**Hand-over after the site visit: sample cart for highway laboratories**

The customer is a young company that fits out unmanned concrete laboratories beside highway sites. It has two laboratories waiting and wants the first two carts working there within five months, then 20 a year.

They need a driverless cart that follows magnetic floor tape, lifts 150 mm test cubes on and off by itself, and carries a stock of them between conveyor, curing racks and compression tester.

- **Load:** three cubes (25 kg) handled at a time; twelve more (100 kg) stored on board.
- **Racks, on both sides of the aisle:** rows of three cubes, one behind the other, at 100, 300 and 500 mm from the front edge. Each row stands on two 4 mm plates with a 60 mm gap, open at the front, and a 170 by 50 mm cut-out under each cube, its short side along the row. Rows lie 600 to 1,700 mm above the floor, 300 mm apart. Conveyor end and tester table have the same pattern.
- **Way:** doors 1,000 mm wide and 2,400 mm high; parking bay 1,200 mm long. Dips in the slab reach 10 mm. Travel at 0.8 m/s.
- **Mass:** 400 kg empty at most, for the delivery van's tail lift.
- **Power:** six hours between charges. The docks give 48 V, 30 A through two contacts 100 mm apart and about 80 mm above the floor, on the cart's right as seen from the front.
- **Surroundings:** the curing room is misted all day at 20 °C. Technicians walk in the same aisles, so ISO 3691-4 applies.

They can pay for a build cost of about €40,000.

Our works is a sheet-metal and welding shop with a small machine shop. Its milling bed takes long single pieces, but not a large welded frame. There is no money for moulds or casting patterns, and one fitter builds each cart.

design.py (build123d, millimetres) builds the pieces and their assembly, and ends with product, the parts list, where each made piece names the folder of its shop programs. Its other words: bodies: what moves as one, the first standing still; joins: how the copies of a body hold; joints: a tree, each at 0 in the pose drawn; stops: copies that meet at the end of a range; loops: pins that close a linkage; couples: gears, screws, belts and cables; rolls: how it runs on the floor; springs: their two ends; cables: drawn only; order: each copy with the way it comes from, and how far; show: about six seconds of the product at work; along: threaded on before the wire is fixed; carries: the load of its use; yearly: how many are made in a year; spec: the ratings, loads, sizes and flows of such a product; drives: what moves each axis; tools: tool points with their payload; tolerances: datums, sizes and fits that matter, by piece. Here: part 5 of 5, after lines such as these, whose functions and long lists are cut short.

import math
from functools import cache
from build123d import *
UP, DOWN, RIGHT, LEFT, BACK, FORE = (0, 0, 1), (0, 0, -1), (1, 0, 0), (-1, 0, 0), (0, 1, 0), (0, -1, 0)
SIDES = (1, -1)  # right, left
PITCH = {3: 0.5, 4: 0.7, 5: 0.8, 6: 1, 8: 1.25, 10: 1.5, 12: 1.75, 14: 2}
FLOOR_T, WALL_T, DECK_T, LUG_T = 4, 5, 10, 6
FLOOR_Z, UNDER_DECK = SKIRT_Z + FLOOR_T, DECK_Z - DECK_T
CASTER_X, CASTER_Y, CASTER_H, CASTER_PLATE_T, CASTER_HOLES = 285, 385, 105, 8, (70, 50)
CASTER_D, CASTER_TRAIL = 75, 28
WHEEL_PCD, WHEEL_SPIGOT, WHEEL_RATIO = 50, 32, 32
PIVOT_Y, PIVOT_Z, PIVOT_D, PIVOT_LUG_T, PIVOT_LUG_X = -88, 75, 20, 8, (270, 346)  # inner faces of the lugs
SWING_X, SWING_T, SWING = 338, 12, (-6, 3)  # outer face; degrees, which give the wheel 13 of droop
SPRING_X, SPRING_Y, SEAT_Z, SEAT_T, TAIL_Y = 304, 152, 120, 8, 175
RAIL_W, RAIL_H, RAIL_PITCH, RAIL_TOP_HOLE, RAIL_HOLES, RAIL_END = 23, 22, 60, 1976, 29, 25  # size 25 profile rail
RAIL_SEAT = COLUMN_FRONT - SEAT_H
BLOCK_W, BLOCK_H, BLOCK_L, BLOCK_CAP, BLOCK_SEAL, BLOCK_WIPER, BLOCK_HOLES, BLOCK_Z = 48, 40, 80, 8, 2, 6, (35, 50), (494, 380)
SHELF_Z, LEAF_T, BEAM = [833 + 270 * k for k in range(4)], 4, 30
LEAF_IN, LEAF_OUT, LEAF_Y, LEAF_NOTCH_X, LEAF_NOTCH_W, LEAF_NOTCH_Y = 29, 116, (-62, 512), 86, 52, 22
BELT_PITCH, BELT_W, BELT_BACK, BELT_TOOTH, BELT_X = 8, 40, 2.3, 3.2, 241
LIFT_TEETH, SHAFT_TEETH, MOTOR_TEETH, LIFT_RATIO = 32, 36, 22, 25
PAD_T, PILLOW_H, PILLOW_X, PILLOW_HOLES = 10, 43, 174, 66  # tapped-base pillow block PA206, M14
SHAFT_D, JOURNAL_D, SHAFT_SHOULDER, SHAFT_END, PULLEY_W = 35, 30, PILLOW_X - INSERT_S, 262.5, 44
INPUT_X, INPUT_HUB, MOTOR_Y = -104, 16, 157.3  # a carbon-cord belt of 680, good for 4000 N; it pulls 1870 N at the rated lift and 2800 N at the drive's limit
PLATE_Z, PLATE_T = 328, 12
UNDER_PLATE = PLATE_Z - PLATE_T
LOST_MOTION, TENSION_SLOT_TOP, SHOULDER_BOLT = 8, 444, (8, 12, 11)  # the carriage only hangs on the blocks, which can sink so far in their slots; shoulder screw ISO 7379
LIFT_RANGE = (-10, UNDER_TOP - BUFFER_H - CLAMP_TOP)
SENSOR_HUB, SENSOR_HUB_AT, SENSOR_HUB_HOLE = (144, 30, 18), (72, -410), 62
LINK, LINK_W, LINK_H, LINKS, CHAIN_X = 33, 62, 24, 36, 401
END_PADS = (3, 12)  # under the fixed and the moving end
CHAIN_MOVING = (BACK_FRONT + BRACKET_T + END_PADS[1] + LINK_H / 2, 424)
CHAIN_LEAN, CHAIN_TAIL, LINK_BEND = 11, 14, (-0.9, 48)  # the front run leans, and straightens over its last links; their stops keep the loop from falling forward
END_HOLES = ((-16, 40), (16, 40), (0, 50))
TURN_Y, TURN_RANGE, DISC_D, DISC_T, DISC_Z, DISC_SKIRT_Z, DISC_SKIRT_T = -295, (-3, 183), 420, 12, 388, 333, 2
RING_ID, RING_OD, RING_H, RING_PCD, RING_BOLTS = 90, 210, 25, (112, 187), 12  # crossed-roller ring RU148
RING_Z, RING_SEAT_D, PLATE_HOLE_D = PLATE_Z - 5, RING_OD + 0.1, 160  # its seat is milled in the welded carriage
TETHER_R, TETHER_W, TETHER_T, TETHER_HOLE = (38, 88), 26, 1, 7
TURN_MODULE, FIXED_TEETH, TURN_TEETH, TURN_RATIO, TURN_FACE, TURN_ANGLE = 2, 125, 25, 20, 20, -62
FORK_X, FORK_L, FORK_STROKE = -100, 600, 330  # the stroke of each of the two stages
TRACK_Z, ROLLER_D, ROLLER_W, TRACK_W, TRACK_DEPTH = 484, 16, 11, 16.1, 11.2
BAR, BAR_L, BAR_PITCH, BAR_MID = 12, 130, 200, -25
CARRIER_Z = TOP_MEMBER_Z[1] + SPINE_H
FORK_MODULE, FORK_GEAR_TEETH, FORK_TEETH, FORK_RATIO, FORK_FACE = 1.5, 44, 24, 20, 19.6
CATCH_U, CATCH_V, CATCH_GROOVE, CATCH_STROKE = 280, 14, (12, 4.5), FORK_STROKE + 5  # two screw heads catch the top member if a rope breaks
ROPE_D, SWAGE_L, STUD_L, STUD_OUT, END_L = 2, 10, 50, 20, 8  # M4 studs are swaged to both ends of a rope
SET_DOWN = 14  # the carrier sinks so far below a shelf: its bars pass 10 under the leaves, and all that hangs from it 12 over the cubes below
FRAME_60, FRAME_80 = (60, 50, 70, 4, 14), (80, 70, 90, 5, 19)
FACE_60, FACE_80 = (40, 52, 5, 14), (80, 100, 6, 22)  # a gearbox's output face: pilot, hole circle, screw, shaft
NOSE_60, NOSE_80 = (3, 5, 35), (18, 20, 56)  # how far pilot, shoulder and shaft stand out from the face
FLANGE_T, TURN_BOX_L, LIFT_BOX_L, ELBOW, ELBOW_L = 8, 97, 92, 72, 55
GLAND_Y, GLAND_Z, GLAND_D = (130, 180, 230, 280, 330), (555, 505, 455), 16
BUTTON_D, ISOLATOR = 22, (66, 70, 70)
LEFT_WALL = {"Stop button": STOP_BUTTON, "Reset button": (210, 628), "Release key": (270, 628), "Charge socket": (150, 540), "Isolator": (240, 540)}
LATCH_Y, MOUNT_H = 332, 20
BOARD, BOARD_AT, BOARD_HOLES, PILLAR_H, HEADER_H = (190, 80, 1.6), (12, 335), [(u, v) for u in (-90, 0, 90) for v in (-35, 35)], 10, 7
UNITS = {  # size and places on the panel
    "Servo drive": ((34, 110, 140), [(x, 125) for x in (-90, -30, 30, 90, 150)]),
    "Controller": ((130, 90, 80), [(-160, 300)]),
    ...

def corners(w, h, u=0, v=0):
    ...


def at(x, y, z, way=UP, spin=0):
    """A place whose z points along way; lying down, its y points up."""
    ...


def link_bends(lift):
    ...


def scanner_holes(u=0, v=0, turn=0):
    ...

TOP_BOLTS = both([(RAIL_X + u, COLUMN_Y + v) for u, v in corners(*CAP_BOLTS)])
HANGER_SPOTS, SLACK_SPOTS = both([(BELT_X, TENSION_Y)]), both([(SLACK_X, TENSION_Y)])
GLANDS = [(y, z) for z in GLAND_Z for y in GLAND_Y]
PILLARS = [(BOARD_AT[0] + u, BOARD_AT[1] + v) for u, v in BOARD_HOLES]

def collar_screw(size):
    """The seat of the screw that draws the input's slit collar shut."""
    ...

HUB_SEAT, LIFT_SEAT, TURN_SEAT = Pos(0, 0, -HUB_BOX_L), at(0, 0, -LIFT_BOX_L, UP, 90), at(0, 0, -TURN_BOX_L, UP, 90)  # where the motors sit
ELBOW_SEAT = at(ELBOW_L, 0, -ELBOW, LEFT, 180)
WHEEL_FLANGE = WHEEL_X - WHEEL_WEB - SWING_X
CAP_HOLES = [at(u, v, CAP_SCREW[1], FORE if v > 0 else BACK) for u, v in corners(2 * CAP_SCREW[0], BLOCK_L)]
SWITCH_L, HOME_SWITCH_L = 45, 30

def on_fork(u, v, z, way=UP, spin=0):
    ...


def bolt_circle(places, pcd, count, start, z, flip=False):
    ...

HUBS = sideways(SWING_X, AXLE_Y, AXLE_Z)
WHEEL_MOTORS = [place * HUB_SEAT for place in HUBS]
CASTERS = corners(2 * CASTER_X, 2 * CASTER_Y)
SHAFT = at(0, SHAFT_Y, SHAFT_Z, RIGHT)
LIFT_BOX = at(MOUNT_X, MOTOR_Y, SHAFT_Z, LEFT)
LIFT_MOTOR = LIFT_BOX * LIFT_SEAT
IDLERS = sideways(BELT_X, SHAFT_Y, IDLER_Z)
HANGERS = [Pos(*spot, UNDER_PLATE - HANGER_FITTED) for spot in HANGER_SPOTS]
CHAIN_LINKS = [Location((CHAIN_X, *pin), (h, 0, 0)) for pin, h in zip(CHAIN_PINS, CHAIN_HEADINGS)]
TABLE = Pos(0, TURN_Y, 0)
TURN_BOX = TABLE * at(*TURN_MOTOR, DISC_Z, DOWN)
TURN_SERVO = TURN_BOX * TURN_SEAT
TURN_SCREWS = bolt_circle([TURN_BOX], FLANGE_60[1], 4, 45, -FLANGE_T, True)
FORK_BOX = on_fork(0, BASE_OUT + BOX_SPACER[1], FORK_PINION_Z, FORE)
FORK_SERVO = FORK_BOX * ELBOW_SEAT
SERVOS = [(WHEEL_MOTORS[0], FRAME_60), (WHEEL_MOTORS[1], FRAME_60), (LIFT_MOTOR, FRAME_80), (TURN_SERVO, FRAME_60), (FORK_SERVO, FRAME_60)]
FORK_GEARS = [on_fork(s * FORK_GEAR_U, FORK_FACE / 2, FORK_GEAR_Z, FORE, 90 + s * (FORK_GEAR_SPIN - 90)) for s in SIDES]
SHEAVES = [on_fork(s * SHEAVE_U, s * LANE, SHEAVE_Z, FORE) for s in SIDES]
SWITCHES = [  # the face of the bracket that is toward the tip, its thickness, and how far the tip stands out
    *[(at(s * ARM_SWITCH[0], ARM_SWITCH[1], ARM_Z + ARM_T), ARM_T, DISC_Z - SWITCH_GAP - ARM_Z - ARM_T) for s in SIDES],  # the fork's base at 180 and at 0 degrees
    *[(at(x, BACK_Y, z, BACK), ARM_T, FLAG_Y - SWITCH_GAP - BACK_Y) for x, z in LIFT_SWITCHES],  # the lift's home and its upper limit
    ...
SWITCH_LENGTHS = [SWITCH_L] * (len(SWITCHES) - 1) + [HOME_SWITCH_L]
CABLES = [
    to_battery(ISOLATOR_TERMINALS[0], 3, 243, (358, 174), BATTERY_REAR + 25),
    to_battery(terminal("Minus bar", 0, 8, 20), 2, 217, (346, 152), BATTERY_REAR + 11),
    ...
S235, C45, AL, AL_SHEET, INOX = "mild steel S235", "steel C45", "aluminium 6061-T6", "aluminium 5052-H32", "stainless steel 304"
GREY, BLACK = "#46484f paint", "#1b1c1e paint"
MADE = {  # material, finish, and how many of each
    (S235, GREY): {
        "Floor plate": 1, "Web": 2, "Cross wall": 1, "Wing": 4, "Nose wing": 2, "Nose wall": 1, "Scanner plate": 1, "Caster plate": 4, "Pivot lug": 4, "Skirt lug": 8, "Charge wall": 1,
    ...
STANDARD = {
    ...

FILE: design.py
    "Top washer": (len(TOP_BOLTS), "ISO7089 M8"), "Top bolt": (len(TOP_BOLTS), "ISO4762 M8x25"), "Belt jack screw": (1, "ISO4017 M8x45"), "Belt jack nut": (1, "ISO4032 M8"),
    "Slack switch nut": (2, "ISO4035 M8x1"), "Guide screw": (8, "ISO4762 M5x25"), "Slip ring screw": (3, "ISO4762 M4x12"),
    "Tether screw": (3, "ISO7380 M4x6"), "Base pin": (2, "ISO2338 6x40"), "Catch screw": (2, "ISO4762 M6x8"), "Flag screw": (2, "ISO7380 M3x8"),
}
BLACK_SCREWS = ("Rail screw", "Tension nut", "Jack screw", "Wheel screw", "Roller nut", "Slot washer", "Pillow bolt", "Column bolt", "Top bolt", "Top washer",
                "Guide screw", "Flag screw", "Tape sensor screw")


def thread(m, depth, *places, male=False, pitch=None):
    return [{"male": male, "d": m, "pitch": pitch or PITCH[m], "from": list(place.position), "to": list((place * Pos(0, 0, depth)).position)} for place in places]


def stud(m, length, pitch=None):
    return thread(m, length, at(0, 0, 0, DOWN), male=True, pitch=pitch)


def seat_threads(size, place):
    return thread(size[3], 14, *bolt_circle([place], size[2], 4, 45, 0))


def face_threads(face):
    return thread(face[2], 14, *bolt_circle([Pos()], face[1], 4, 45, 0, True))


def collar_thread(size):
    return thread(4, 11, collar_screw(size) * at(0, 0, -4.75, DOWN))


def end_threads(moving):
    return thread(4, END_PADS[moving] + 2, *[Pos(u, v if moving else -v, -LINK_H / 2 - END_PADS[moving]) for u, v in END_HOLES])


CASTER, CHAIN = "swivel caster 75 mm, polyurethane, 150 kg", "cable chain 16 x 50, pitch 33, radius 40, back-bend under 1 degree a link, whose end brackets have M4 brass inserts"
HUB_BOX, LIFT_GEARBOX = "planetary hub gearbox 90, 32:1", "planetary gearbox 80 with square flange and taper roller bearings, 25:1, 4 kN radial"
TURN_GEARBOX, FORK_GEARBOX = "planetary gearbox 60 with square flange, 20:1", "right-angle planetary gearbox 60, 20:1"
WHEEL_SERVO, LIFT_SERVO, SMALL_SERVO = (f"servo motor 48 V {watts} W with brake and multi-turn absolute encoder" for watts in (400, 750, 200))
SLIP_RING, BUFFER = "slip ring 66 mm, 24 ways: 8 x 15 A, 16 x 2 A with screened pairs", "rubber buffer 25 x 20 with M8 stud"
PROXIMITY, ISOLATOR_SWITCH = "inductive proximity switch M8, 4 mm on all metals, 24 V", "DC isolator switch 100 A, 80 V, for a hole of 22, with lockable handle, IP65"
PILLOW, SLEWING, BLOCK, CHARGE = "stainless pillow block bearing UCPA206", "crossed-roller bearing RU148", "linear guide block HGH25HA with double wipers", "charging contact plate 48 V 30 A"
IDLER_BEARING = "sealed ball bearing 6003-2RS, 17 x 35 x 10"
STEEL, RUBBER, PLASTIC = "steel", "black rubber", "black plastic"

BOUGHT = {  # how many, what it is, material, finish, grams, threads
    "Lower buffer": (2, BUFFER, "rubber", RUBBER, 20, stud(8, 14)),
    "Upper buffer": (4, BUFFER, "rubber", RUBBER, 20, stud(8, 14)),
    "Caster top": (4, CASTER, STEEL, "zinc steel", 260),
    "Caster fork": (4, CASTER, STEEL, "zinc steel", 280),
    "Caster wheel": (4, CASTER, "PA6", PLASTIC, 160),
    "Battery": (1, "sealed IP67 lithium iron phosphate battery 48 V 40 Ah with 80 A fuse, protection board, thermistor and folding handle", STEEL, BLACK, 18000),
    "Tape sensor": (2, "magnetic guide sensor 24 V, 196 wide", "aluminium", BLACK, 220),
    "Tag reader": (1, "RFID floor tag reader 24 V", "ABS", PLASTIC, 180),
    "Charge base": (1, CHARGE, "PA6", PLASTIC, 100),
    "Charge strip": (2, CHARGE, "copper", "copper", 50),
    "Scanner": (4, "safety laser scanner 24 V 4 W, 275 degrees, with switched fields and a socket for a second head", "aluminium", BLACK, 650, thread(5, 10, *[Pos(*spot) for spot in scanner_holes()])),
    "Side roller": (4, "stainless stud guide roller 64 mm, M10", INOX, INOX, 520, stud(10, 11)),
    "Pivot bush": (4, "flanged plain bush 20 x 23 x 21.5", "bronze", "bronze", 20),
    "Hub gearbox": (2, HUB_BOX, STEEL, "blackened steel", 2300, seat_threads(FRAME_60, HUB_SEAT)),
    "Hub output": (2, HUB_BOX, STEEL, STEEL, 1300, thread(6, 16, *bolt_circle([Pos()], WHEEL_PCD, 6, 0, WHEEL_FLANGE, True))),
    "Hub input": (2, HUB_BOX, STEEL, STEEL, 90, collar_thread(FRAME_60)),
    "Wheel motor": (2, WHEEL_SERVO, "aluminium", BLACK, 1350),
    "Wheel rotor": (2, WHEEL_SERVO, STEEL, STEEL, 450),
    "Tyre": (2, "polyurethane tyre 180 x 50 x 150, bonded on", "rubber", "#4a4744 plastic", 460),
    "Cable duct": (1, "slotted cable duct 52 x 24, self-adhesive", "PVC", PLASTIC, 230),
    "Rail": (2, "profile rail HGR25, 1730 long", STEEL, "blackened steel", 5550),
    "Rail cap": (2 * RAIL_HOLES, "rail bolt cap C6", "PP", "#1fa055 plastic", 0.3),
    "Pillow block": (2, PILLOW, INOX, INOX, 800, thread(14, 18, *[at(s * PILLOW_HOLES / 2, -PILLOW_H, 0, BACK) for s in SIDES])),
    "Pillow insert": (2, PILLOW, INOX, INOX, 280),
    "Pulley key": (2, "parallel key DIN 6885 A 8 x 7 x 40", STEEL, STEEL, 17),
    "Input key": (1, "parallel key DIN 6885 A 10 x 8 x 40", STEEL, STEEL, 24),
    "Lift pulley": (2, "timing pulley HTD 32-8M-40, flanged, bore 30", "aluminium", "aluminium", 560),
    "Input pulley": (1, "steel timing pulley 36-8M-40, bore 35", STEEL, "zinc steel", 1900, thread(6, 31 - SHAFT_D / 2, at(0, SHAFT_D / 2, 20 + INPUT_HUB / 2, BACK))),
    "Motor pulley": (1, "steel timing pulley 22-8M-40, flanged, bore 22", STEEL, "zinc steel", 640),
    "Idler": (2, "timing idler HTD 32-8M-40, toothed and flanged, bored for two bearings 6003", "aluminium", "aluminium", 470),
    "Idler inner ring": (4, IDLER_BEARING, STEEL, STEEL, 10),
    "Idler outer ring": (4, IDLER_BEARING, STEEL, STEEL, 29),
    "Lift gearbox": (1, LIFT_GEARBOX, STEEL, STEEL, 2600, face_threads(FACE_80) + seat_threads(FRAME_80, LIFT_SEAT)),
    "Lift output": (1, LIFT_GEARBOX, STEEL, STEEL, 550, thread(8, 20, at(0, 0, NOSE_80[2], DOWN))),
    "Lift input": (1, LIFT_GEARBOX, STEEL, STEEL, 130, collar_thread(FRAME_80)),
    "Lift motor": (1, LIFT_SERVO, "aluminium", BLACK, 2500),
    "Lift rotor": (1, LIFT_SERVO, STEEL, STEEL, 900),
    "Input belt": (1, "polyurethane timing belt 680-8M-40 with carbon cord, 4 kN working pull on 22 teeth", "rubber", RUBBER, 130),
    "Lift belt": (2, "open timing belt HTD 8M-40, steel cord", "rubber", RUBBER, 950),
    "Idler washer": (2, "washer 8.4 x 22 x 2", STEEL, "zinc steel", 5),
    "Rail block": (4, BLOCK, STEEL, "blackened steel", 640, thread(6, 8, *[at(*spot, BLOCK_H, DOWN) for spot in corners(*BLOCK_HOLES)]) + thread(3, 10, *CAP_HOLES)),
    "Block cap": (8, BLOCK, "acetal (POM)", "#1e6b43 plastic", 15),
    "Block seal": (8, BLOCK, "acetal (POM)", "#a8352c plastic", 3),
    "Block wiper": (8, BLOCK, "acetal (POM)", PLASTIC, 10),
    "Block bed": (4, "steel-filled epoxy chocking resin", "resin", "#46484f plastic", 8),
    # The draw screws share the carriage's weight between the two belts; a patch keeps them where they are set.
    "Draw screw": (2, "self-locking socket screw M8 x 80 with nylon locking patch, DIN 267-28", STEEL, "blackened steel", 36, thread(8, 28, at(0, 0, -80, UP), male=True)),
    "Tension bolt": (2, "shoulder screw ISO 7379 8 x 12, M6", STEEL, "blackened steel", 12, stud(6, SHOULDER_BOLT[2])),
    "Shoulder washer": (2, "shim washer DIN 988 8 x 14 x 1", STEEL, "blackened steel", 0.8),
    "Tension screw": (4, "socket cap screw M6 x 110, fully threaded", STEEL, "blackened steel", 22, stud(6, 110)),
    "Fork bumper": (2, "screw-on polyurethane bumper 32 x 13", "rubber", "#b8ad8a plastic", 10),
    "Eye sensor": (1, "photoelectric sensor 24 V", "PBT", PLASTIC, 15, thread(3, 8, Pos(0, 10), Pos(0, 24))),
    "Sensor hub": (1, "sensor distribution box, 10 x M8, 24 V", "PBT", PLASTIC, 110, thread(4, 10, *[Pos(s * SENSOR_HUB_HOLE, 0) for s in SIDES])),
    "Cable clip": (3, "self-adhesive cable clip 10 mm", "PA6", "#2a55c8 plastic", 2),
    "Cable tie": (2, "cable tie 3.6 x 100", "PA6", PLASTIC, 0.5),
    "Long cable tie": (1, "cable tie 3.6 x 200", "PA6", PLASTIC, 1),
    "Bundle tie": (1, "cable tie 3.6 x 200", "PA6", PLASTIC, 1),
    "Proximity switch": (6, PROXIMITY, "brass", "nickel", 15, stud(8, SWITCH_L, 1)),
    "Home switch": (1, f"{PROXIMITY}, short body", "brass", "nickel", 12, stud(8, HOME_SWITCH_L, 1)),
    "Slack switch": (2, f"{PROXIMITY}, short body, normally closed", "brass", "nickel", 12, stud(8, HOME_SWITCH_L, 1)),
    "Fixed chain end": (1, CHAIN, "PA6", PLASTIC, 35, end_threads(False)),
    "Chain link": (LINKS, CHAIN, "PA6", "#242526 plastic", 20),
    "Moving chain end": (1, CHAIN, "PA6", PLASTIC, 55, end_threads(True)),
    "Outer ring": (1, SLEWING, STEEL, STEEL, 3000),
    "Inner ring": (1, SLEWING, STEEL, STEEL, 1900),
    "Slip rotor": (1, SLIP_RING, "aluminium", BLACK, 260),
    "Slip stator": (1, SLIP_RING, "aluminium", BLACK, 240, thread(4, 5.8, Pos(0, TETHER_R[0], UNDER_PLATE))),
    "Stop sleeve": (1, "polyurethane sleeve 24 x 15.5 x 30, 90 Shore A", "rubber", "#b8ad8a plastic", 9),
    "Stop pad": (2, "polyurethane pad 12 x 18 x 8, 90 Shore A", "rubber", PLASTIC, 2),
    "Stop collar": (2, "shim washer 6.6 x 10 x 1", STEEL, "blackened steel", 0.4),
    "Turn gearbox": (1, TURN_GEARBOX, STEEL, "nickel", 700),
    "Turn adapter": (1, TURN_GEARBOX, "aluminium", BLACK, 250, seat_threads(FRAME_60, TURN_SEAT)),
    "Turn output": (1, TURN_GEARBOX, STEEL, STEEL, 350, thread(5, 20, at(0, 0, NOSE_60[2], DOWN))),
    "Turn input": (1, TURN_GEARBOX, STEEL, STEEL, 90, collar_thread(FRAME_60)),
    "Turn motor": (1, SMALL_SERVO, "aluminium", BLACK, 950),
    "Turn rotor": (1, SMALL_SERVO, STEEL, STEEL, 280),
    "Pinion washer": (1, "washer 5.3 x 20 x 1.5", STEEL, "zinc steel", 3),
    "Fork gearbox": (1, FORK_GEARBOX, STEEL, "blackened steel", 1350, face_threads(FACE_60) + seat_threads(FRAME_60, ELBOW_SEAT)),
    "Fork output": (1, FORK_GEARBOX, STEEL, STEEL, 420),
    "Fork input": (1, FORK_GEARBOX, STEEL, STEEL, 90, collar_thread(FRAME_60)),
    "Fork motor": (1, SMALL_SERVO, "aluminium", BLACK, 950),
    "Fork rotor": (1, SMALL_SERVO, STEEL, STEEL, 280),
    "Gear bush": (2, "plain bush 12 x 14 x 15", "bronze", "bronze", 5),
    "Base roller": (12, "sealed track roller 16 x 11 with press-in stud 6 x 9", STEEL, STEEL, 18),
    "Top roller": (20, "sealed stud track roller KR16, stud 6 x 16 with M6 end", STEEL, STEEL, 19, thread(6, 8, at(0, 0, -8, DOWN), male=True)),
    "Rope stud": (2, "swage stud M4 x 50 for 2 mm rope", INOX, INOX, 5, stud(4, STUD_L)),
    "Rope end": (2, "swage stud M4 x 8 for 2 mm rope", INOX, INOX, 2, stud(4, END_L)),
    "Edge trim": (1, "self-adhesive edge trim, 220 long", "PVC", PLASTIC, 5),
    "Pan grommet": (1, "push-in cable bush 12 x 10", "PA6", PLASTIC, 1),
    "Box mount": (4, "rubber mount 30 x 20, M8 stud and thread", "rubber", RUBBER, 35, stud(8, 20) + thread(8, 10, at(0, 0, MOUNT_H, DOWN))),
    "Box seal": (4, "bonded seal ring M8, 8.7 x 14 x 1", INOX, INOX, 1),
    "Servo drive": (5, "servo drive 48 V 20 A, 60 A peak, CAN, safe torque off", "aluminium", BLACK, 550),
    "Controller": (1, "vehicle controller 24 V 12 W", "ABS", "grey plastic", 600),
    "Safety relay": (1, "programmable safety relay 24 V, 20 inputs, 8 outputs with delay", "PA6", "yellow plastic", 330),
    "Converter": (1, "DC converter 48 V to 24 V 10 A", "aluminium", "aluminium", 600),
    "Contactor": (2, "DC contactor 100 A, coil 24 V, with mirror contact", "PA6", PLASTIC, 350),
    "Main fuse": (1, "fuse holder with 63 A fuse, 80 V", "PA6", PLASTIC, 80),
    "Branch fuses": (1, "five-way fuse block 100 A, 80 V, with slow fuses of 15, 15, 30, 10 and 10 A", "PA6", PLASTIC, 200),
    "Precharge": (1, "precharge unit 48 V: resistor 22 ohm 50 W with relay", "aluminium", "aluminium", 120),
    "Tilt switch": (1, "two-axis tilt switch 24 V, set to 4 degrees", "PA6", PLASTIC, 50),
    "Isolator": (1, ISOLATOR_SWITCH, "PA6", "grey plastic", 260, thread(BUTTON_D, 8, Pos(), male=True, pitch=1.5)),
    "Isolator handle": (1, ISOLATOR_SWITCH, "PA6", "#c8202a plastic", 30),
    "Control fuse": (1, "fuse holder with 10 A fuse, 80 V", "PA6", "grey plastic", 50),
    "Minus bar": (1, "distribution block 125 A, eight ways", "PA6", "grey plastic", 120),
    "Radio": (1, "wireless LAN client 24 V 3 W", "aluminium", "aluminium", 150),
    "Heater": (1, "cabinet heater 24 V 20 W with thermostat and thermal fuse", "aluminium", "aluminium", 200),
    "Pillar": (len(PILLARS), "hexagon pillar M3 x 10, male and female", "brass", "brass", 2, stud(3, 6) + thread(3, 7, at(0, 0, PILLAR_H, DOWN))),
    "Gland nut": (len(GLANDS), "gland lock nut M16 x 1.5", "brass", "nickel", 3, thread(GLAND_D, 3, Pos(), pitch=1.5)),
    "Stop button": (2, "emergency stop button 22 mm, IP65, two break contacts", "PA6", "#c8202a plastic", 60, stud(BUTTON_D, 12, 1.5)),
    "Reset button": (1, "push button 22 mm, IP65, one make contact", "PA6", "#2a55c8 plastic", 40, stud(BUTTON_D, 12, 1.5)),
    "Release key": (1, "key switch 22 mm, IP65, one make and one break contact", "PA6", PLASTIC, 70, stud(BUTTON_D, 12, 1.5)),
    "Charge socket": (1, "panel socket 22 mm with cap, IP67, two poles, 60 V 25 A", "PA6", PLASTIC, 40, stud(BUTTON_D, 12, 1.5)),
    "Button nut": (len(LEFT_WALL) + 1, "push-button lock nut M22 x 1.5", "PA6", PLASTIC, 3, thread(BUTTON_D, 5, Pos(), pitch=1.5)),
    "Antenna": (1, "bulkhead whip antenna 2.4 GHz, angled, IP65", "ABS", PLASTIC, 20, stud(6, 9)),
    "Lid gasket": (1, "self-adhesive closed-cell foam gasket 10 x 6", "foam", RUBBER, 20),
    "Latch base": (4, "stainless weld-on toggle latch with keeper", INOX, INOX, 15),
    "Latch lever": (4, "stainless weld-on toggle latch with keeper", INOX, INOX, 30),
    "Latch keeper": (4, "stainless weld-on toggle latch with keeper", INOX, INOX, 6),
}

PIECES, COUNT = {}, {}
for (material, finish), group in MADE.items():
    for name, COUNT[name] in group.items():
        PIECES[name] = {"folder": name.lower().replace(" ", "_"), "material": material, "finish": finish}
PIECES["Deck"]["threads"] = thread(10, DECK_T, *[Pos(s * SPRING_X, SPRING_Y) for s in SIDES])
for name, (COUNT[name], what) in STANDARD.items():
    PIECES[name] = {"bought": what, **({"finish": INOX} if what.startswith("ISO") and name not in BLACK_SCREWS else {})}
PIECES["Gland"]["finish"] = "nickel"
for name, (COUNT[name], *row) in BOUGHT.items():
    PIECES[name] = dict(zip(("bought", "material", "finish", "grams", "threads"), row))


def every(*names):
    return [f"{name}-{k + 1}" for name in names for k in range(COUNT[name])]


def share(k, parts, *names):
    """The k-th of so many equal shares of the copies of each piece."""
    return [copy for name in names for copy in every(name)[k * COUNT[name] // parts:(k + 1) * COUNT[name] // parts]]


def half(k, *names):
    return share(k, 2, *names)


def some(name, *numbers):
    return [f"{name}-{n}" for n in numbers]


def paired(kind, first, second):
    """Joins the copies of the first list in order to those of the second, which may be shorter."""
    return [[copy, second[k * len(second) // len(first)], kind] for k, copy in enumerate(first)]


# ---------------------------------------------------------------- bodies and joints

HANDS = list(enumerate(("right", "left")))
LINK_BODY = ["chassis"] + [f"link {k + 1}" for k in range(1, LINKS)]

BODIES = {
    "chassis": [],
    **{f"{hand} arm": half(k, "Swing plate", "Pivot boss", "Spring seat", "Pivot bush", "Hub gearbox", "Hub screw", "Wheel motor", "Wheel motor screw") + some("Spring spigot", k + 1) for k, hand in HANDS},
    **{f"{hand} wheel": half(k, "Hub output", "Wheel hub", "Tyre", "Wheel screw") for k, hand in HANDS},
    **{f"{hand} rotor": half(k, "Hub input", "Wheel rotor") + some("Collar screw", k + 1) for k, hand in HANDS},
    **{f"{hand} idler": half(k, "Idler", "Idler outer ring") for k, hand in HANDS},
    **{f"caster {k + 1}": share(k, 4, "Caster fork") for k in range(4)},
    **{f"caster wheel {k + 1}": share(k, 4, "Caster wheel") for k in range(4)},
    "top shaft": every("Top shaft", "Pillow insert", "Pulley key", "Input key", "Lift pulley", "Input pulley", "Pulley set screw") + some("End washer", 3, 4) + some("Shaft screw", 1, 2),
    "lift output": every("Lift output", "Motor pulley") + ["End washer-5", "Pulley screw-1"],
    "lift rotor": every("Lift input", "Lift rotor") + ["Collar screw-3"],
    "carriage": every(
        "Carriage plate", "Gear guard", "Pan grommet", "Rail block", "Block cap", "Block seal", "Block wiper", "Block cap screw", "Back plate", "Belt plate", "Large rib", "Chain bracket", "Switch arm", "Limit tab",
        "Block bed", "Block screw", "Fork bumper", "Bumper screw", "Cable tie", "Long cable tie", "Home switch", "Slip stator", "Tether", "Tether screw",
        "Hanger spring", "Slack switch", "Slack switch nut", "Pan", "Pan screw", "Eye sensor", "Eye screw", "Sensor hub",
        "Sensor hub screw", "Cable clip", "Moving chain end", "Moving end screw", "Outer ring", "Fixed gear", "Outer ring bolt",
    ) + half(1, "Small rib") + every("Proximity switch")[:4] + every("Switch nut")[:8] + every("Switch nut")[12:] + some("Stop post", 1, 2) + some("Stop bolt", 1, 2),
    **{f"{hand} hanger": half(k, "Tension block", "Tension bolt", "Shoulder washer", "Draw screw", "Hanger sleeve", "Belt clamp", "Guide plate", "Tension screw")
       + [copy for j in (k, k + 2) for copy in share(j, 4, "Clamp plate", "Clamp screw", "Guide screw", "Tension nut")] for k, hand in HANDS},
    "turntable": every(
        "Disc", "Inner ring", "Turntable hub", "Inner ring bolt", "Disc skirt", "Turn gearbox", "Turn adapter", "Turn gearbox screw", "Turn motor", "Turn motor screw", "Jack block",
        "Jack block screw", "Jack screw", "Front base", "Rear base", "Fork foot", "Tie bolt", "Fork bolt", "Fork gearbox", "Fork gearbox screw", "Fork motor", "Fork motor screw",
        "Gear pin", "Base roller", "Base anchor", "Anchor screw", "Rope stud", "Rope nut", "Switch bracket", "Switch gusset", "Switch bracket screw",
        "Slip rotor", "Slip ring screw", "Stop sleeve", "Base pin", "Gearbox spacer", "Stop pad",
    ) + half(0, "Slider", "Slider screw") + every("Proximity switch")[4:] + every("Switch nut")[8:12] + ["Stop post-3", "Stop bolt-3"],
    "turn pinion": every("Turn pinion", "Turn output", "Pinion washer", "Pinion screw"),
    "turn rotor": every("Turn input", "Turn rotor") + ["Collar screw-4"],
    "middle": every("Middle member", "Rack", "Rack screw", "Stop collar", "Stop screw", "Catch screw", "Sheave pin"),
    "top": every(
        "Top member", "Top roller", "Roller nut", "Top anchor", "Rope end", "Top anchor screw", "Spine", "Spine screw", "Crossbar", "Crossbar screw", "Centre flag", "Flag screw",
    ) + half(1, "Slider", "Slider screw"),
    **{f"{hand} fork gear": half(k, "Fork gear", "Gear bush") for k, hand in HANDS},
    **{f"{hand} sheave": half(k, "Sheave") for k, hand in HANDS},
    "fork pinion": every("Fork pinion", "Fork output"),
    "fork rotor": every("Fork input", "Fork rotor") + ["Collar screw-5"],
    **{LINK_BODY[k]: share(k, LINKS, "Chain link") for k in range(1, LINKS)},
}


def joint(name, on, place, axis, moves=None, kind="hinge", **more):
    return {"name": name, "type": kind, "on": on, "moves": moves or name, "at": [round(v, 3) for v in place.position], "axis": axis, **more}


JOINTS = [
    # The sprung wheels sink below 0 only where the floor dips.
    *[joint(f"{hand} swing", "chassis", Pos(SIDES[k] * sum(PIVOT_LUG_X) / 2, PIVOT_Y, PIVOT_Z), RIGHT, f"{hand} arm", range=SWING) for k, hand in HANDS],
    *[joint(f"{hand} {what}", f"{hand} arm", places[k], RIGHT) for k, hand in HANDS for what, places in (("wheel", HUBS), ("rotor", WHEEL_MOTORS))],
    *[joint(f"caster {k + 1}", "chassis", Pos(*spot, CASTER_H - 15), UP) for k, spot in enumerate(CASTERS)],
    *[joint(f"caster wheel {k + 1}", f"caster {k + 1}", Pos(x, y + CASTER_TRAIL, CASTER_D / 2), RIGHT) for k, (x, y) in enumerate(CASTERS)],
    joint("lift", "chassis", Pos(0, RAIL_SEAT - RAIL_H, sum(BLOCK_Z) / 2), UP, "carriage", "slide", range=LIFT_RANGE),
    # The belts' pull keeps each hanger up against its stop, for as long as the carriage hangs free.
    *[joint(f"{hand} hanger", "carriage", Pos(*HANGER_SPOTS[k], PLATE_Z), UP, kind="slide", range=[-LOST_MOTION, 0], holds_by="load") for k, hand in HANDS],
    joint("top shaft", "chassis", SHAFT, RIGHT),
    joint("lift output", "chassis", LIFT_BOX, RIGHT),
    joint("lift rotor", "chassis", LIFT_MOTOR, RIGHT),
    *[joint(f"{hand} idler", "chassis", IDLERS[k], RIGHT) for k, hand in HANDS],
    joint("turntable", "carriage", TABLE * Pos(0, 0, RING_Z + RING_H / 2), UP, range=TURN_RANGE),
    joint("turn pinion", "turntable", TURN_BOX, UP),
    joint("turn rotor", "turntable", TURN_SERVO, UP),
    joint("fork", "turntable", on_fork(0, 0, TRACK_Z), RIGHT, "middle", "slide", range=[-FORK_STROKE, FORK_STROKE]),
    joint("fork top", "middle", on_fork(0, 0, TRACK_Z), RIGHT, "top", "slide", range=[-CATCH_STROKE, CATCH_STROKE]),
    *[joint(f"{hand} fork gear", "turntable", FORK_GEARS[k] * Pos(0, 0, FORK_FACE / 2), BACK) for k, hand in HANDS],
    *[joint(f"{hand} sheave", "middle", SHEAVES[k], BACK) for k, hand in HANDS],
    joint("fork pinion", "turntable", FORK_BOX, BACK),
    joint("fork rotor", "turntable", FORK_SERVO, RIGHT),
    *[joint(LINK_BODY[k], LINK_BODY[k - 1], CHAIN_LINKS[k], RIGHT, range=[round(end - bend, 1) for end in LINK_BEND], limp=True) for k, bend in enumerate(link_bends(0)) if k],
]

COUPLES = [
    *[{"follows": f"{hand} rotor", "drive": f"{hand} wheel", "ratio": WHEEL_RATIO, "between": half(k, "Hub input", "Hub output"), "unit": True} for k, hand in HANDS],
    {"follows": "top shaft", "drive": "lift", "ratio": -360 / (LIFT_TEETH * BELT_PITCH), "between": ["Lift pulley-1", "Belt clamp-1"], "belt": "Lift belt-1"},
    *[{"follows": f"{hand} idler", "drive": "top shaft", "between": half(k, "Idler", "Lift pulley"), "belt": f"Lift belt-{k + 1}"} for k, hand in HANDS],
    {"follows": "lift output", "drive": "top shaft", "between": every("Motor pulley", "Input pulley"), "belt": "Input belt-1"},
    {"follows": "lift rotor", "drive": "lift output", "ratio": LIFT_RATIO, "between": every("Lift input", "Lift output"), "unit": True},
    {"follows": "turn pinion", "drive": "turntable", "ratio": FIXED_TEETH / TURN_TEETH, "between": every("Turn pinion", "Fixed gear")},
    {"follows": "turn rotor", "drive": "turn pinion", "ratio": TURN_RATIO, "between": every("Turn input", "Turn output"), "unit": True},
    {"follows": "right fork gear", "drive": "fork", "ratio": 360 / (math.pi * FORK_MODULE * FORK_GEAR_TEETH), "between": ["Fork gear-1", "Rack-1"]},
    {"follows": "fork pinion", "drive": "right fork gear", "ratio": -FORK_GEAR_TEETH / FORK_TEETH, "between": ["Fork pinion-1", "Fork gear-1"]},
    {"follows": "left fork gear", "drive": "fork pinion", "ratio": -FORK_TEETH / FORK_GEAR_TEETH, "between": ["Fork gear-2", "Fork pinion-1"]},
    {"follows": "fork rotor", "drive": "fork pinion", "ratio": FORK_RATIO, "between": every("Fork input", "Fork output"), "unit": True},
    {"follows": "fork top", "drive": "fork", "ratio": 1, "cable": True},
]

STOPS = [
    *[{"joint": f"{hand} swing", "at": SWING[1], "between": [f"Swing plate-{k + 1}", "Deck-1"]} for k, hand in HANDS],
    *[{"joint": f"{hand} swing", "at": SWING[0], "between": half(k, "Spring seat", "Spring nut")} for k, hand in HANDS],
    {"joint": "lift", "at": LIFT_RANGE[0], "between": ["Carriage plate-1", "Lower buffer-1"]},
    {"joint": "lift", "at": LIFT_RANGE[1], "between": ["Clamp plate-1", "Upper buffer-1"]},
    *[{"joint": f"{hand} hanger", "at": 0, "between": [f"Hanger sleeve-{k + 1}", "Carriage plate-1"]} for k, hand in HANDS],
    *[{"joint": f"{hand} hanger", "at": -LOST_MOTION, "between": half(k, "Tension bolt", "Belt plate")} for k, hand in HANDS],
    *[{"joint": "turntable", "at": end, "between": ["Stop sleeve-1", f"Stop post-{k + 1}"]} for k, end in enumerate(TURN_RANGE)],
    *[{"joint": "fork", "at": -s * FORK_STROKE, "between": half(k, "Stop screw", "Stop pad")} for k, s in enumerate(SIDES)],
    *[{"joint": "fork top", "at": s * CATCH_STROKE, "between": ["Top member-1", f"Catch screw-{k + 1}"]} for k, s in enumerate(SIDES)],
]

JOINS = [
    *paired("weld", every("Web", "Cross wall", "Wing", "Nose wing", "Nose wall", "Skirt lug", "Charge wall"), ["Floor plate-1"]),
    *paired("weld", every("Web", "Cross wall", "Wing", "Buffer post"), ["Deck-1"]),
    *paired("weld", every("Web"), ["Cross wall-1"]),
    *paired("weld", every("Web", "Scanner plate"), ["Nose wall-1"]),
    *paired("weld", every("Wing", "Nose wing"), every("Web") * 3),
    *paired("weld", every("Caster plate"), half(0, "Web") + half(1, "Web")),
    *paired("weld", every("Caster plate"), ["Wing-3", "Nose wing-1", "Wing-4", "Nose wing-2"]),
    *paired("weld", every("Pivot lug"), some("Wing", 1, 2)),
    *paired("weld", every("Axle pad", "Battery lug"), every("Web") * 2),
    *paired("weld", every("Battery lug"), ["Floor plate-1"]),
    ["Edge trim-1", "Deck-1", "glue"],
    ["Hood-1", "Skirt-1", "weld"],
    ["Cover bracket-1", "Rear cover-1", "weld"],
    *paired("press", every("Cover pin"), ["Deck-1"]),
    *paired("press", every("Charge strip"), ["Charge base-1"]),
    *paired("weld", every("Pivot boss"), every("Swing plate")),
    *paired("weld", every("Spring seat"), every("Swing plate")),
    *paired("weld", every("Spring spigot"), every("Spring seat") + ["Deck-1"] * 2),
    *paired("press", every("Pivot bush"), every("Pivot boss")),
    *paired("glue", every("Tyre"), every("Wheel hub")),
    *paired("weld", every("Right column", "Left column"), every("Column foot")),
    *paired("weld", every("Right column", "Left column"), every("Column cap")),
    *paired("weld", every("Upright", "Jack lug"), ["Top plate-1"]),
    *paired("weld", every("Rail strip", "Left rail strip"), every("Right column", "Left column")),
    *paired("weld", every("Upright foot"), every("Upright")),
    *paired("weld", every("Shelf beam"), some("Upright", 1, 3)),
    *paired("weld", every("Shelf beam"), some("Upright", 2, 4)),
    *paired("weld", every("Shelf leaf"), every("Shelf beam")),
    *paired("weld", every("Leaf gusset"), every("Shelf leaf")),
    *paired("weld", every("Shelf leaf"), some("Upright", 1, 3)),
    *paired("weld", every("Shelf leaf"), some("Upright", 2, 4)),
    *paired("weld", every("Leaf gusset"), [under for k, beam in enumerate(every("Shelf beam")) for under in (beam, beam, beam, half(k // len(SHELF_Z), "Upright")[1])]),
    *paired("weld", every("Home flag", "Limit flag"), ["Left column-1"]),
    ["Cable duct-1", "Trough-1", "glue"],
    ["Bundle tie-1", "Trough-1", "linked"],
    *paired("press", every("Rail cap"), every("Rail")),
    *paired("weld", half(0, "Small rib") + ["Motor plate-1"], ["Motor base-1"]),
    *paired("weld", half(0, "Small rib"), ["Motor plate-1"]),
    *paired("press", every("Idler outer ring"), every("Idler")),
    *paired("clamp", every("Wheel rotor", "Lift rotor", "Turn rotor", "Fork rotor"), every("Hub input", "Lift input", "Turn input", "Fork input")),
    *paired("weld", every("Back plate", "Belt plate", "Large rib", "Gear guard") + half(1, "Small rib"), ["Carriage plate-1"]),
    *paired("weld", every("Large rib"), every("Back plate")),
    *paired("weld", every("Switch arm"), every("Back plate")),
    *paired("weld", half(1, "Small rib"), every("Belt plate")),
    *paired("weld", every("Chain bracket", "Limit tab"), every("Back plate")),
    *paired("glue", every("Cable clip"), ["Pan-1"]),
    *paired("glue", every("Block bed"), every("Back plate")),
    ["Pan grommet-1", "Pan-1", "press"],
    *paired("tie", every("Cable tie", "Long cable tie"), ["Pan-1"]),
    ["Stop sleeve-1", "Stop post-3", "press"],
    ["Disc skirt-1", "Disc-1", "weld"],
    *paired("press", every("Gear bush"), every("Fork gear")),
    *paired("press", every("Gear pin", "Base pin"), ["Rear base-1"]),
    *paired("press", every("Base roller"), every("Front base", "Rear base")),
    *paired("weld", every("Switch gusset"), every("Switch bracket")),
    *paired("glue", every("Stop pad"), every("Base anchor")),
    *paired("press", every("Sheave pin"), ["Middle member-1"]),
    *paired("weld", every("Box wall", "Box rim"), ["Box tub-1"]),
    *paired("weld", every("Box wall"), ["Box rim-1"]),
    *paired("weld", every("Latch base"), every("Box wall") + ["Box tub-1"] * 2),
    *paired("weld", every("Latch keeper"), ["Lid-1"]),

    ["Lid gasket-1", "Lid-1", "glue"],
]


# ---------------------------------------------------------------- order of assembly

def put(copies, way=UP, travel=60, **more):
    return {"put": [copies] if isinstance(copies, str) else copies, "from": way, "travel": travel, **more}


def group(name, first, *steps):
    return {"group": name, "steps": [{"put": [first] if isinstance(first, str) else first}, *steps]}


def outside(travel, *names):
    """Each piece in turn, its first half from the right and its second from the left; a negative travel comes from inside."""
    return [put(half(k, name), (s * (1 if travel > 0 else -1), 0, 0), abs(travel)) for name in names for k, s in enumerate(SIDES)]


def along(copies, *moves):
    return {"put": [copies] if isinstance(copies, str) else copies, "path": list(moves)}


def motor_on(k, case, rotor, screws):
    """The k-th servo goes onto its gearbox, and its collar is tightened through the hole in the side."""
    place = SERVOS[k][0]
    back, side = ([round(v) for v in (place * step).position - place.position] for step in (Pos(0, 0, -1), Pos(0, 1, 0)))
    return [put(case + rotor, back), put(screws, back, 160), put(f"Collar screw-{k + 1}", side)]


def wheel_drive(k):
    hand, out, inward = HANDS[k][1], (SIDES[k], 0, 0), (-SIDES[k], 0, 0)
    bushes = half(k, "Pivot bush")
    return [
        group(f"{hand} idler", half(k, "Idler"), put([half(k, name)[0] for name in ("Idler inner ring", "Idler outer ring")], inward), put(half(k, "Idler spacer"), out),
              put([half(k, name)[1] for name in ("Idler inner ring", "Idler outer ring")], out), put(half(k, "Idler axle"), inward, 80), put(half(k, "Idler washer"), out),
              put(half(k, "Idler screw"), out)),
        put(f"@{hand} idler", out, 240), put(half(k, "Axle bolt"), inward),
        group(f"{hand} arm", half(k, "Swing plate"), put(half(k, "Pivot boss"), inward, 90), put(half(k, "Spring seat"), inward), put(f"Spring spigot-{k + 1}"),
              put(bushes[0], out), put(bushes[1], inward), put(half(k, "Spring"))),
        put(f"@{hand} arm", DOWN, 220), put(half(k, "Pivot pin"), out, 160), put(f"End washer-{k + 1}", inward, 20), put(half(k, "Pivot screw"), inward, 30),
        put(half(k, "Spring bolt"), UP, 200), put(half(k, "Spring nut"), DOWN, 100),
        group(f"{hand} drive", half(k, "Hub gearbox", "Hub output", "Hub input"), *motor_on(k, *[half(k, name) for name in ("Wheel motor", "Wheel rotor", "Wheel motor screw")])),
        put(f"@{hand} drive", out, 330), put(half(k, "Hub screw"), out, 90),
        group(f"{hand} wheel", half(k, "Wheel hub"), put(half(k, "Tyre"), out)), put(f"@{hand} wheel", out, 80), put(half(k, "Wheel screw"), out),
    ]


def switch_in(n, tip, aside):
    """A proximity switch goes into its bracket from the tip's side, between its two nuts."""
    _, t, out = SWITCHES[n - 1]
    return [put(every("Proximity switch", "Home switch")[n - 1], tip, 50), put(f"Switch nut-{2 * n - 1}", tip, 45),
            along(f"Switch nut-{2 * n}", [-v * (SWITCH_LENGTHS[n - 1] - out - t + 2) for v in tip], [60 * v for v in aside])]


FRAME_STEPS = [
    {"put": ["Floor plate-1"]},
    *[put(every(name), UP, 200) for name in ("Web", "Cross wall", "Wing", "Nose wing", "Nose wall", "Scanner plate", "Caster plate", "Pivot lug", "Skirt lug", "Charge wall")],
    *[put(every(name), UP, 200) for name in ("Axle pad", "Battery lug", "Deck", "Buffer post")], put(half(1, "Spring spigot"), DOWN, 220),
    put(every("Lower buffer")), put("Edge trim-1"), put(every("Cover pin"), BACK),
    *[put(share(k, 4, "Caster top", "Caster fork", "Caster wheel"), DOWN, 120) for k in range(4)], put(every("Caster screw"), DOWN, 110),
    *wheel_drive(0), *wheel_drive(1),
    put("Battery-1", BACK, 380), put(every("Battery screw"), BACK),
    along("Tag reader-1", [0, 0, 2], [0, -200, 0]), put(every("Reader screw"), UP, 200), put("Scanner-2", FORE, 110), put(half(0, "Front scanner screw")),
    put("Tape bracket-1", FORE, 80), put(every("Tape bracket screw"), UP, 120), put("Tape sensor-1", FORE), put(half(0, "Tape sensor screw"), FORE),
    put(every("Charge base", "Charge strip"), RIGHT), put(every("Charge screw"), RIGHT),
    put(some("Scanner", 1, 4), BACK, 80), put(every("Scanner screw")), put(every("Box mount")), put(every("Box seal")),
]

OUTWARD = (FORE, BACK, RIGHT, LEFT)
BOX_STEPS = [
    group("panel", "Panel-1", put(every(*UNITS)), put(every("Unit screw"), UP, 160), put(every("Pillar")), put("Interface board-1"), put(every("Board screw"))),
    group("box", "Box tub-1", put("Box wall-1", FORE), put("Box wall-2", BACK), put("Box rim-1"), *[put(share(k, 4, "Latch base"), way, 20) for k, way in enumerate(OUTWARD)],
          put(every("Panel spacer"), UP, 450), put("@panel", UP, 450),
          put(every("Gland"), RIGHT), put(every("Gland nut"), LEFT, 20), put("Antenna-1", RIGHT), put("Antenna nut-1", LEFT, 20), put("Stop button-1", RIGHT), put("Button nut-1", LEFT),
          put(["Stop button-2", *every("Reset button", "Release key", "Charge socket")], LEFT), put(every("Button nut")[1:-1], RIGHT),
          put("Isolator-1", RIGHT), put(every("Button nut")[-1], LEFT), put("Isolator handle-1", LEFT)),
    along("@box", [0, 0, 15], [800, 0, 0]), put(every("Box bolt"), UP, 450),
    group("lid", "Lid-1", *[put(share(k, 4, "Latch keeper"), way) for k, way in enumerate(OUTWARD)], put("Lid gasket-1", DOWN)), along("@lid", [0, 0, 25], [-800, 0, 0]),
    *[put(share(k, 4, "Latch lever"), way, 20) for k, way in enumerate(OUTWARD)],  # the levers come hinged to their bases, and are only swung shut at this step
]

MAST_STEPS = [
    # Each column is welded and milled by itself. Both are squared to one plane with straightedge and gauge before their bolts are tightened.
    *[group(f"{hand} column", f"{hand.title()} column-1", put(half(k, "Column cap")), put(half(k, "Column foot"), DOWN), put(every("Rail strip", "Left rail strip")[k], FORE),
            *[put(every("Home flag", "Limit flag"), FORE)] * k) for k, hand in HANDS],
    group("shelves", "Top plate-1", put("Jack lug-1"), put(every("Upright"), DOWN), put(every("Upright foot"), DOWN),
          *outside(60, "Shelf beam"), *outside(-20, "Shelf leaf", "Leaf gusset"), put(every("Upper buffer"), DOWN, 20)),
    put("@right column", UP, 100), put("@left column", UP, 100), put(every("Column washer")), put(every("Column bolt")),
    along("@shelves", [0, 0, 30], [0, 650, 0]), put(every("Top washer")), put(every("Top bolt")), put(every("Upright bolt")),
    put(every("Roller bracket")), put(every("Roller bracket screw")), put(every("Side roller")),
    put(every("Rail"), FORE), put(every("Rail screw"), FORE), put(every("Rail cap"), FORE),
    *[step for k in (1, 0, 3, 2) for step in (
        group(f"block {k + 1}", share(k, 4, "Rail block"), *[put(share(2 * k + end, 8, name), way)
              for end, way in enumerate((UP, DOWN)) for name in ("Block cap", "Block seal", "Block wiper", "Block cap screw")]),
        put(f"@block {k + 1}", UP, 1700))],
    put("Trough-1", RIGHT, 90), put(every("Trough screw"), RIGHT, 90), put("Cable duct-1", BACK, 20),
    group("top shaft", "Top shaft-1", put("Input key-1", BACK), put("Input pulley-1", LEFT, 220), put("Pulley set screw-1"), put("Input belt-1", LEFT, 220),
          *[put(half(k, "Pillow block", "Pillow insert"), (s, 0, 0), 130) for k, s in enumerate(SIDES)], put(every("Pulley key"), BACK), *outside(80, "Lift pulley"),
          put("End washer-3", RIGHT), put("End washer-4", LEFT), put("Shaft screw-1", RIGHT), put("Shaft screw-2", LEFT)),
    put(every("Bearing pad")), put("@top shaft", UP, 120), put(every("Pillow washer"), DOWN), put(every("Pillow bolt"), DOWN),
    group("lift motor", every("Lift gearbox", "Lift output", "Lift input"), *motor_on(2, *map(every, ("Lift motor", "Lift rotor", "Lift motor screw")))),
    group("lift drive", "Motor base-1", put("Motor plate-1", LEFT), put(half(0, "Small rib")), put("@lift motor", RIGHT, 100), put(every("Lift gearbox screw"), LEFT),
          put("Motor pulley-1", LEFT), put("End washer-5", LEFT), put("Pulley screw-1", LEFT)),
    put("@lift drive", UP, 120), put(every("Slot washer"), DOWN), put(every("Mount bolt"), DOWN),
    group("belt jack", "Belt jack screw-1", put("Belt jack nut-1", BACK, 40)), put("@belt jack", FORE, 35),
    {"put": every("Lift belt"), "in_place": "threaded"},
]

BARE_TOP = [copy for copy in BODIES["top"] if copy not in every("Top anchor", "Rope end", "Top anchor screw")]
FORK_STEPS = [
    group("middle", "Middle member-1", put("Rack-1", DOWN), put(every("Rack screw")), put(every("Sheave"), UP), put("Sheave pin-1", BACK), put("Sheave pin-2", FORE)),
    group("top", "Top member-1", *[step for k, way in ((2, BACK), (3, FORE)) for step in (
        put(half(k - 2, "Top roller"), way, 30), put(half(k - 2, "Roller nut"), (0, -way[1], 0), 20), put(share(k, 4, "Slider"), way, 30), put(share(k, 4, "Slider screw"), way, 30))],
          put("Spine-1"), put(every("Spine screw")), put(every("Crossbar")), put(every("Crossbar screw")), put("Centre flag-1", FORE), put(every("Flag screw"), FORE)),
    *[group(name, base, put(half(k, "Base roller"), way), put(share(k, 4, "Slider"), way), put(share(k, 4, "Slider screw"), way))
      for name, base, k, way in (("front", "Front base-1", 0, FORE), ("rear", "Rear base-1", 1, BACK))],
    *[group(f"{hand} fork gear", half(k, "Fork gear"), put(half(k, "Gear bush"), FORE)) for k, hand in HANDS],
    *[group(f"{hand} anchor", half(k, "Top anchor"), put(half(k, "Rope end"), (SIDES[k], 0, 0), 20)) for k, hand in HANDS],
    *[group(f"{hand} stud", half(k, "Rope stud"), put(half(k, "Rope nut")[0], (-SIDES[k], 0, 0))) for k, hand in HANDS],
    group("centre bracket", "Switch bracket-1", put("Switch gusset-1", RIGHT)), group("side switch", "Switch bracket-2", put("Switch gusset-2", RIGHT), *switch_in(6, UP, FORE)),
    group("fork", "@rear", put("Gearbox spacer-1", BACK), put(every("Fork gearbox", "Fork output", "Fork input"), BACK), put(every("Fork gearbox screw"), FORE), put("@middle", RIGHT, 620),
          put("@right fork gear", DOWN, 100), put("@left fork gear", DOWN, 100), put("Fork pinion-1", FORE), put("@front", RIGHT, 620), put(every("Gear pin"), FORE),
          put("Fork foot-1", DOWN), put(every("Base pin"), FORE), put(every("Tie bolt"), BACK), put(every("Stop collar"), DOWN, 20), put(every("Stop screw"), DOWN, 20),
          *[put(half(k, name), way) for k, way in enumerate((BACK, FORE)) for name in ("Base anchor", "Anchor screw", "Stop pad")],
          put("@right stud", RIGHT, 55), put("Rope nut-2", LEFT, 20), put("@left stud", LEFT, 55), put("Rope nut-4", RIGHT, 20),  # the ropes are drawn taut by the outer nuts
          *motor_on(4, *map(every, ("Fork motor", "Fork rotor", "Fork motor screw"))),
          put("@centre bracket", FORE), put("@side switch", FORE), put(every("Switch bracket screw"), FORE), *switch_in(5, UP, FORE),
          put("@top", LEFT, 620), *[put(f"Catch screw-{k + 1}", aside={copy: [-60 * s, 0, 0] for copy in BARE_TOP}) for k, s in enumerate(SIDES)],  # each goes in with the top run aside
          put("@right anchor", LEFT, 190), put("@left anchor", RIGHT, 190), put(every("Top anchor screw"))),
    group("turn motor", every("Turn gearbox", "Turn adapter", "Turn output", "Turn input"), *motor_on(3, *map(every, ("Turn motor", "Turn rotor", "Turn motor screw"))),
          put("Turn pinion-1", DOWN), put("Pinion washer-1", DOWN), put("Pinion screw-1", DOWN)),
    group("turntable", "Disc-1", put("Disc skirt-1", DOWN), put("Turntable hub-1", DOWN), put("Stop post-3", DOWN), put("Stop bolt-3", DOWN), put("Stop sleeve-1", DOWN),
          put("@fork"), put(every("Fork bolt"), DOWN),
          put("@turn motor", UP, 80), *[along(screw, [0, 0, 20], list(place.position - TURN_BOX.position + (0, 0, -FLANGE_T))) for screw, place in zip(every("Turn gearbox screw"), TURN_SCREWS)],
          put("Jack block-1"), put(every("Jack block screw"), DOWN), put(every("Jack screw"), FORE)),
]

CARRIAGE_STEPS = [
    group("carriage", "Carriage plate-1", put(every("Back plate", "Belt plate")), put(every("Large rib") + half(1, "Small rib"), FORE, 90), put("Chain bracket-1", RIGHT),
          put("Limit tab-1", LEFT), put(every("Switch arm"), FORE), put("Gear guard-1"),
          put(every("Outer ring", "Inner ring")), put("Fixed gear-1"), put(every("Outer ring bolt"), DOWN), put(some("Stop post", 1, 2)), put(some("Stop bolt", 1, 2)),
          *switch_in(1, UP, RIGHT), *switch_in(2, UP, LEFT), *switch_in(3, BACK, LEFT), *switch_in(4, BACK, LEFT), *switch_in(7, UP, BACK),
          put(every("Slack switch"), DOWN), put(every("Slack switch nut"), DOWN),
          put("@turntable", UP, 70), put(every("Inner ring bolt"), DOWN, 70),
          put(every("Slip rotor", "Slip stator"), DOWN, 90), put(every("Slip ring screw"), DOWN), put("Tether-1", DOWN), put(every("Tether screw"), DOWN)),
    *[along(plate, [0, 10, 0], [-75 * s, 0, 0]) for plate, s in zip(every("Clamp plate"), SIDES * 2)], put(every("Tension block", "Belt clamp"), FORE), put(every("Clamp screw"), FORE),
    # The beds cure against the waxed blocks with the screws snug; the left rail is then tightened hole by hole as the carriage is run along it.
    put("@carriage", FORE, 450), {"put": every("Block bed"), "in_place": "poured"}, put(every("Block screw"), FORE, 22), put(every("Fork bumper"), FORE, 15), put(every("Bumper screw"), FORE, 20),
    put(every("Shoulder washer"), FORE, 15), put(every("Tension bolt"), FORE, 30),
    *[group(f"{hand} hanger", half(k, "Draw screw"), put(half(k, "Hanger sleeve"), UP, 100), put(half(k, "Hanger spring"), UP, 100)) for k, hand in HANDS],
    *[along(f"@{hand} hanger", [0, 0, -37], [0, -400, 0]) for _, hand in HANDS],
    along(every("Tension nut"), [0, -60, 0], [0, 0, 150]), put(every("Tension screw"), UP, 120),
    *[along(plate, [0, 3, 0], [-s * BELT_X, 0, 0], [0, 620, 0]) for plate, s in zip(every("Guide plate"), SIDES)], put(every("Guide screw"), BACK, 30),
    group("pan", "Pan-1", put("Eye sensor-1", FORE), put(every("Eye screw"), BACK, 15), put("Sensor hub-1"), put(every("Sensor hub screw"), DOWN), put(every("Cable clip"), DOWN),
          put("Pan grommet-1")),
    along("@pan", [0, 0, -42], [0, -400, 0]), put(some("Pan screw", 1, 3), RIGHT, 12), put(some("Pan screw", 2, 4), LEFT, 12),
    {"put": every("Cable tie", "Long cable tie", "Bundle tie"), "in_place": "tied"},
    *[{"put": [link], "in_place": "threaded"} for link in every("Fixed chain end", "Chain link", "Moving chain end")], put(every("Fixed end screw"), BACK, 20),
    put(every("Moving end screw"), FORE, 20),
]

SHELL_STEPS = [
    group("shell", "Skirt-1", put("Hood-1")), put("@shell", FORE, 1000),
    put(some("Skirt screw", 1, 2), FORE), put(some("Skirt screw", 3, 5), RIGHT), put(some("Skirt screw", 4, 6), LEFT),
    group("cover", "Rear cover-1", put("Cover bracket-1", FORE), put("Tape sensor-2", BACK), put(half(1, "Tape sensor screw"), BACK)), put("@cover", BACK), put(every("Cover screw"), BACK),
    along("Scanner-3", [0, 0, 52], [-100, 0, 0], [0, -400, 0]), put(half(1, "Front scanner screw"), DOWN, 130),
]


# ---------------------------------------------------------------- the robot at work

def hoist(start, end, seconds):
    count, drawn = max(1, round(abs(end - start) / 25)), link_bends(0)
    heights = [start + (end - start) * (k + 1) / count for k in range(count)]
    return [{"move": {"lift": z, **{LINK_BODY[k]: round(bend - drawn[k], 3) for k, bend in enumerate(link_bends(z)) if k not in (0, 11, 20, LINKS - 1)}},
          "seconds": seconds / count, "steady": True} for z in heights]


AT_SHELF = SHELF_Z[2] - CARRIER_Z
OVER_SHELF, UNDER_SHELF = AT_SHELF + 20, AT_SHELF - SET_DOWN
INTO_SHELF = (LEAF_NOTCH_Y + BAR_PITCH - TURN_Y - FORK_X - BAR_MID) / 2
SHOW = [
    {"move": {"roll": 300}, "seconds": 0.7},
    {"move": {"fork": -FORK_STROKE}, "seconds": 0.7}, *hoist(0, 25, 0.2), {"move": {"fork": 0}, "seconds": 0.7},  # takes three cubes from the left
    *hoist(25, OVER_SHELF, 2), {"move": {"turntable": 90}, "seconds": 0.8},
    {"move": {"fork": INTO_SHELF}, "seconds": 0.7}, *hoist(OVER_SHELF, UNDER_SHELF, 0.6), {"move": {"fork": 0}, "seconds": 0.7},  # and leaves them on the third shelf
]

product = {
    "name": "Mast-lift specimen cart",
    "yearly": 20,
    "pieces": PIECES,
    "bodies": BODIES,
    "joins": JOINS,
    "joints": JOINTS,
    "stops": STOPS,
    "couples": COUPLES,
    "loops": [{"between": [LINK_BODY[-1], "carriage"], "at": [CHAIN_X, *CHAIN_MOVING], "axis": RIGHT}],
    "springs": [{"copy": f"Spring-{k + 1}", "from": [f"{hand} arm", [SIDES[k] * SPRING_X, SPRING_Y, SEAT_Z]],
          "to": ["chassis", [SIDES[k] * SPRING_X, SPRING_Y, UNDER_DECK]]} for k, hand in HANDS]
    + [{"copy": f"Hanger spring-{k + 1}", "from": [f"{hand} hanger", list(HANGERS[k].position)], "to": ["carriage", [*HANGER_SPOTS[k], UNDER_PLATE]]} for k, hand in HANDS],
    "rolls": {"along": FORE, "wheels": [[f"{hand} wheel", f"Tyre-{k + 1}"] for k, hand in HANDS] + [[f"caster wheel {k + 1}", f"Caster wheel-{k + 1}"] for k in range(4)]},
    "drives": [
        *[{"joint": f"{hand} wheel", "by": half(k, "Wheel motor", "Wheel rotor"), "rated": 34, "peak": 100, "speed": 560, "brake": True} for k, hand in HANDS],
        {"joint": "lift", "by": every("Lift motor", "Lift rotor"), "rated": 2100, "peak": 3150, "speed": 310, "brake": True},  # the peak is that of the drive's 30 A limit
        {"joint": "turntable", "by": every("Turn motor", "Turn rotor"), "rated": 55, "peak": 160, "speed": 180, "brake": True},
        {"joint": "fork", "by": every("Fork motor", "Fork rotor"), "rated": 600, "peak": 1800, "speed": 280, "brake": True},
    ],
    "tools": [{"on": "Spine-1", "at": [FORK_X + BAR_MID, TURN_Y, CARRIER_Z], "payload_kg": 25}],
    "carries": [{"on": ["Spine-1"], "newtons": 250}, {"on": every("Shelf leaf"), "newtons": 1000}],
    "tolerances": {"together": [["Front base", "Rear base"]]},
    "cables": CABLES,
    "order": FRAME_STEPS + MAST_STEPS + FORK_STEPS + CARRIAGE_STEPS + SHELL_STEPS + BOX_STEPS,
    "show": SHOW,
    "spec": {"grams": 320000, "volts": 48, "watts": 1950, "hot": {"Heater-1": 55}},
}
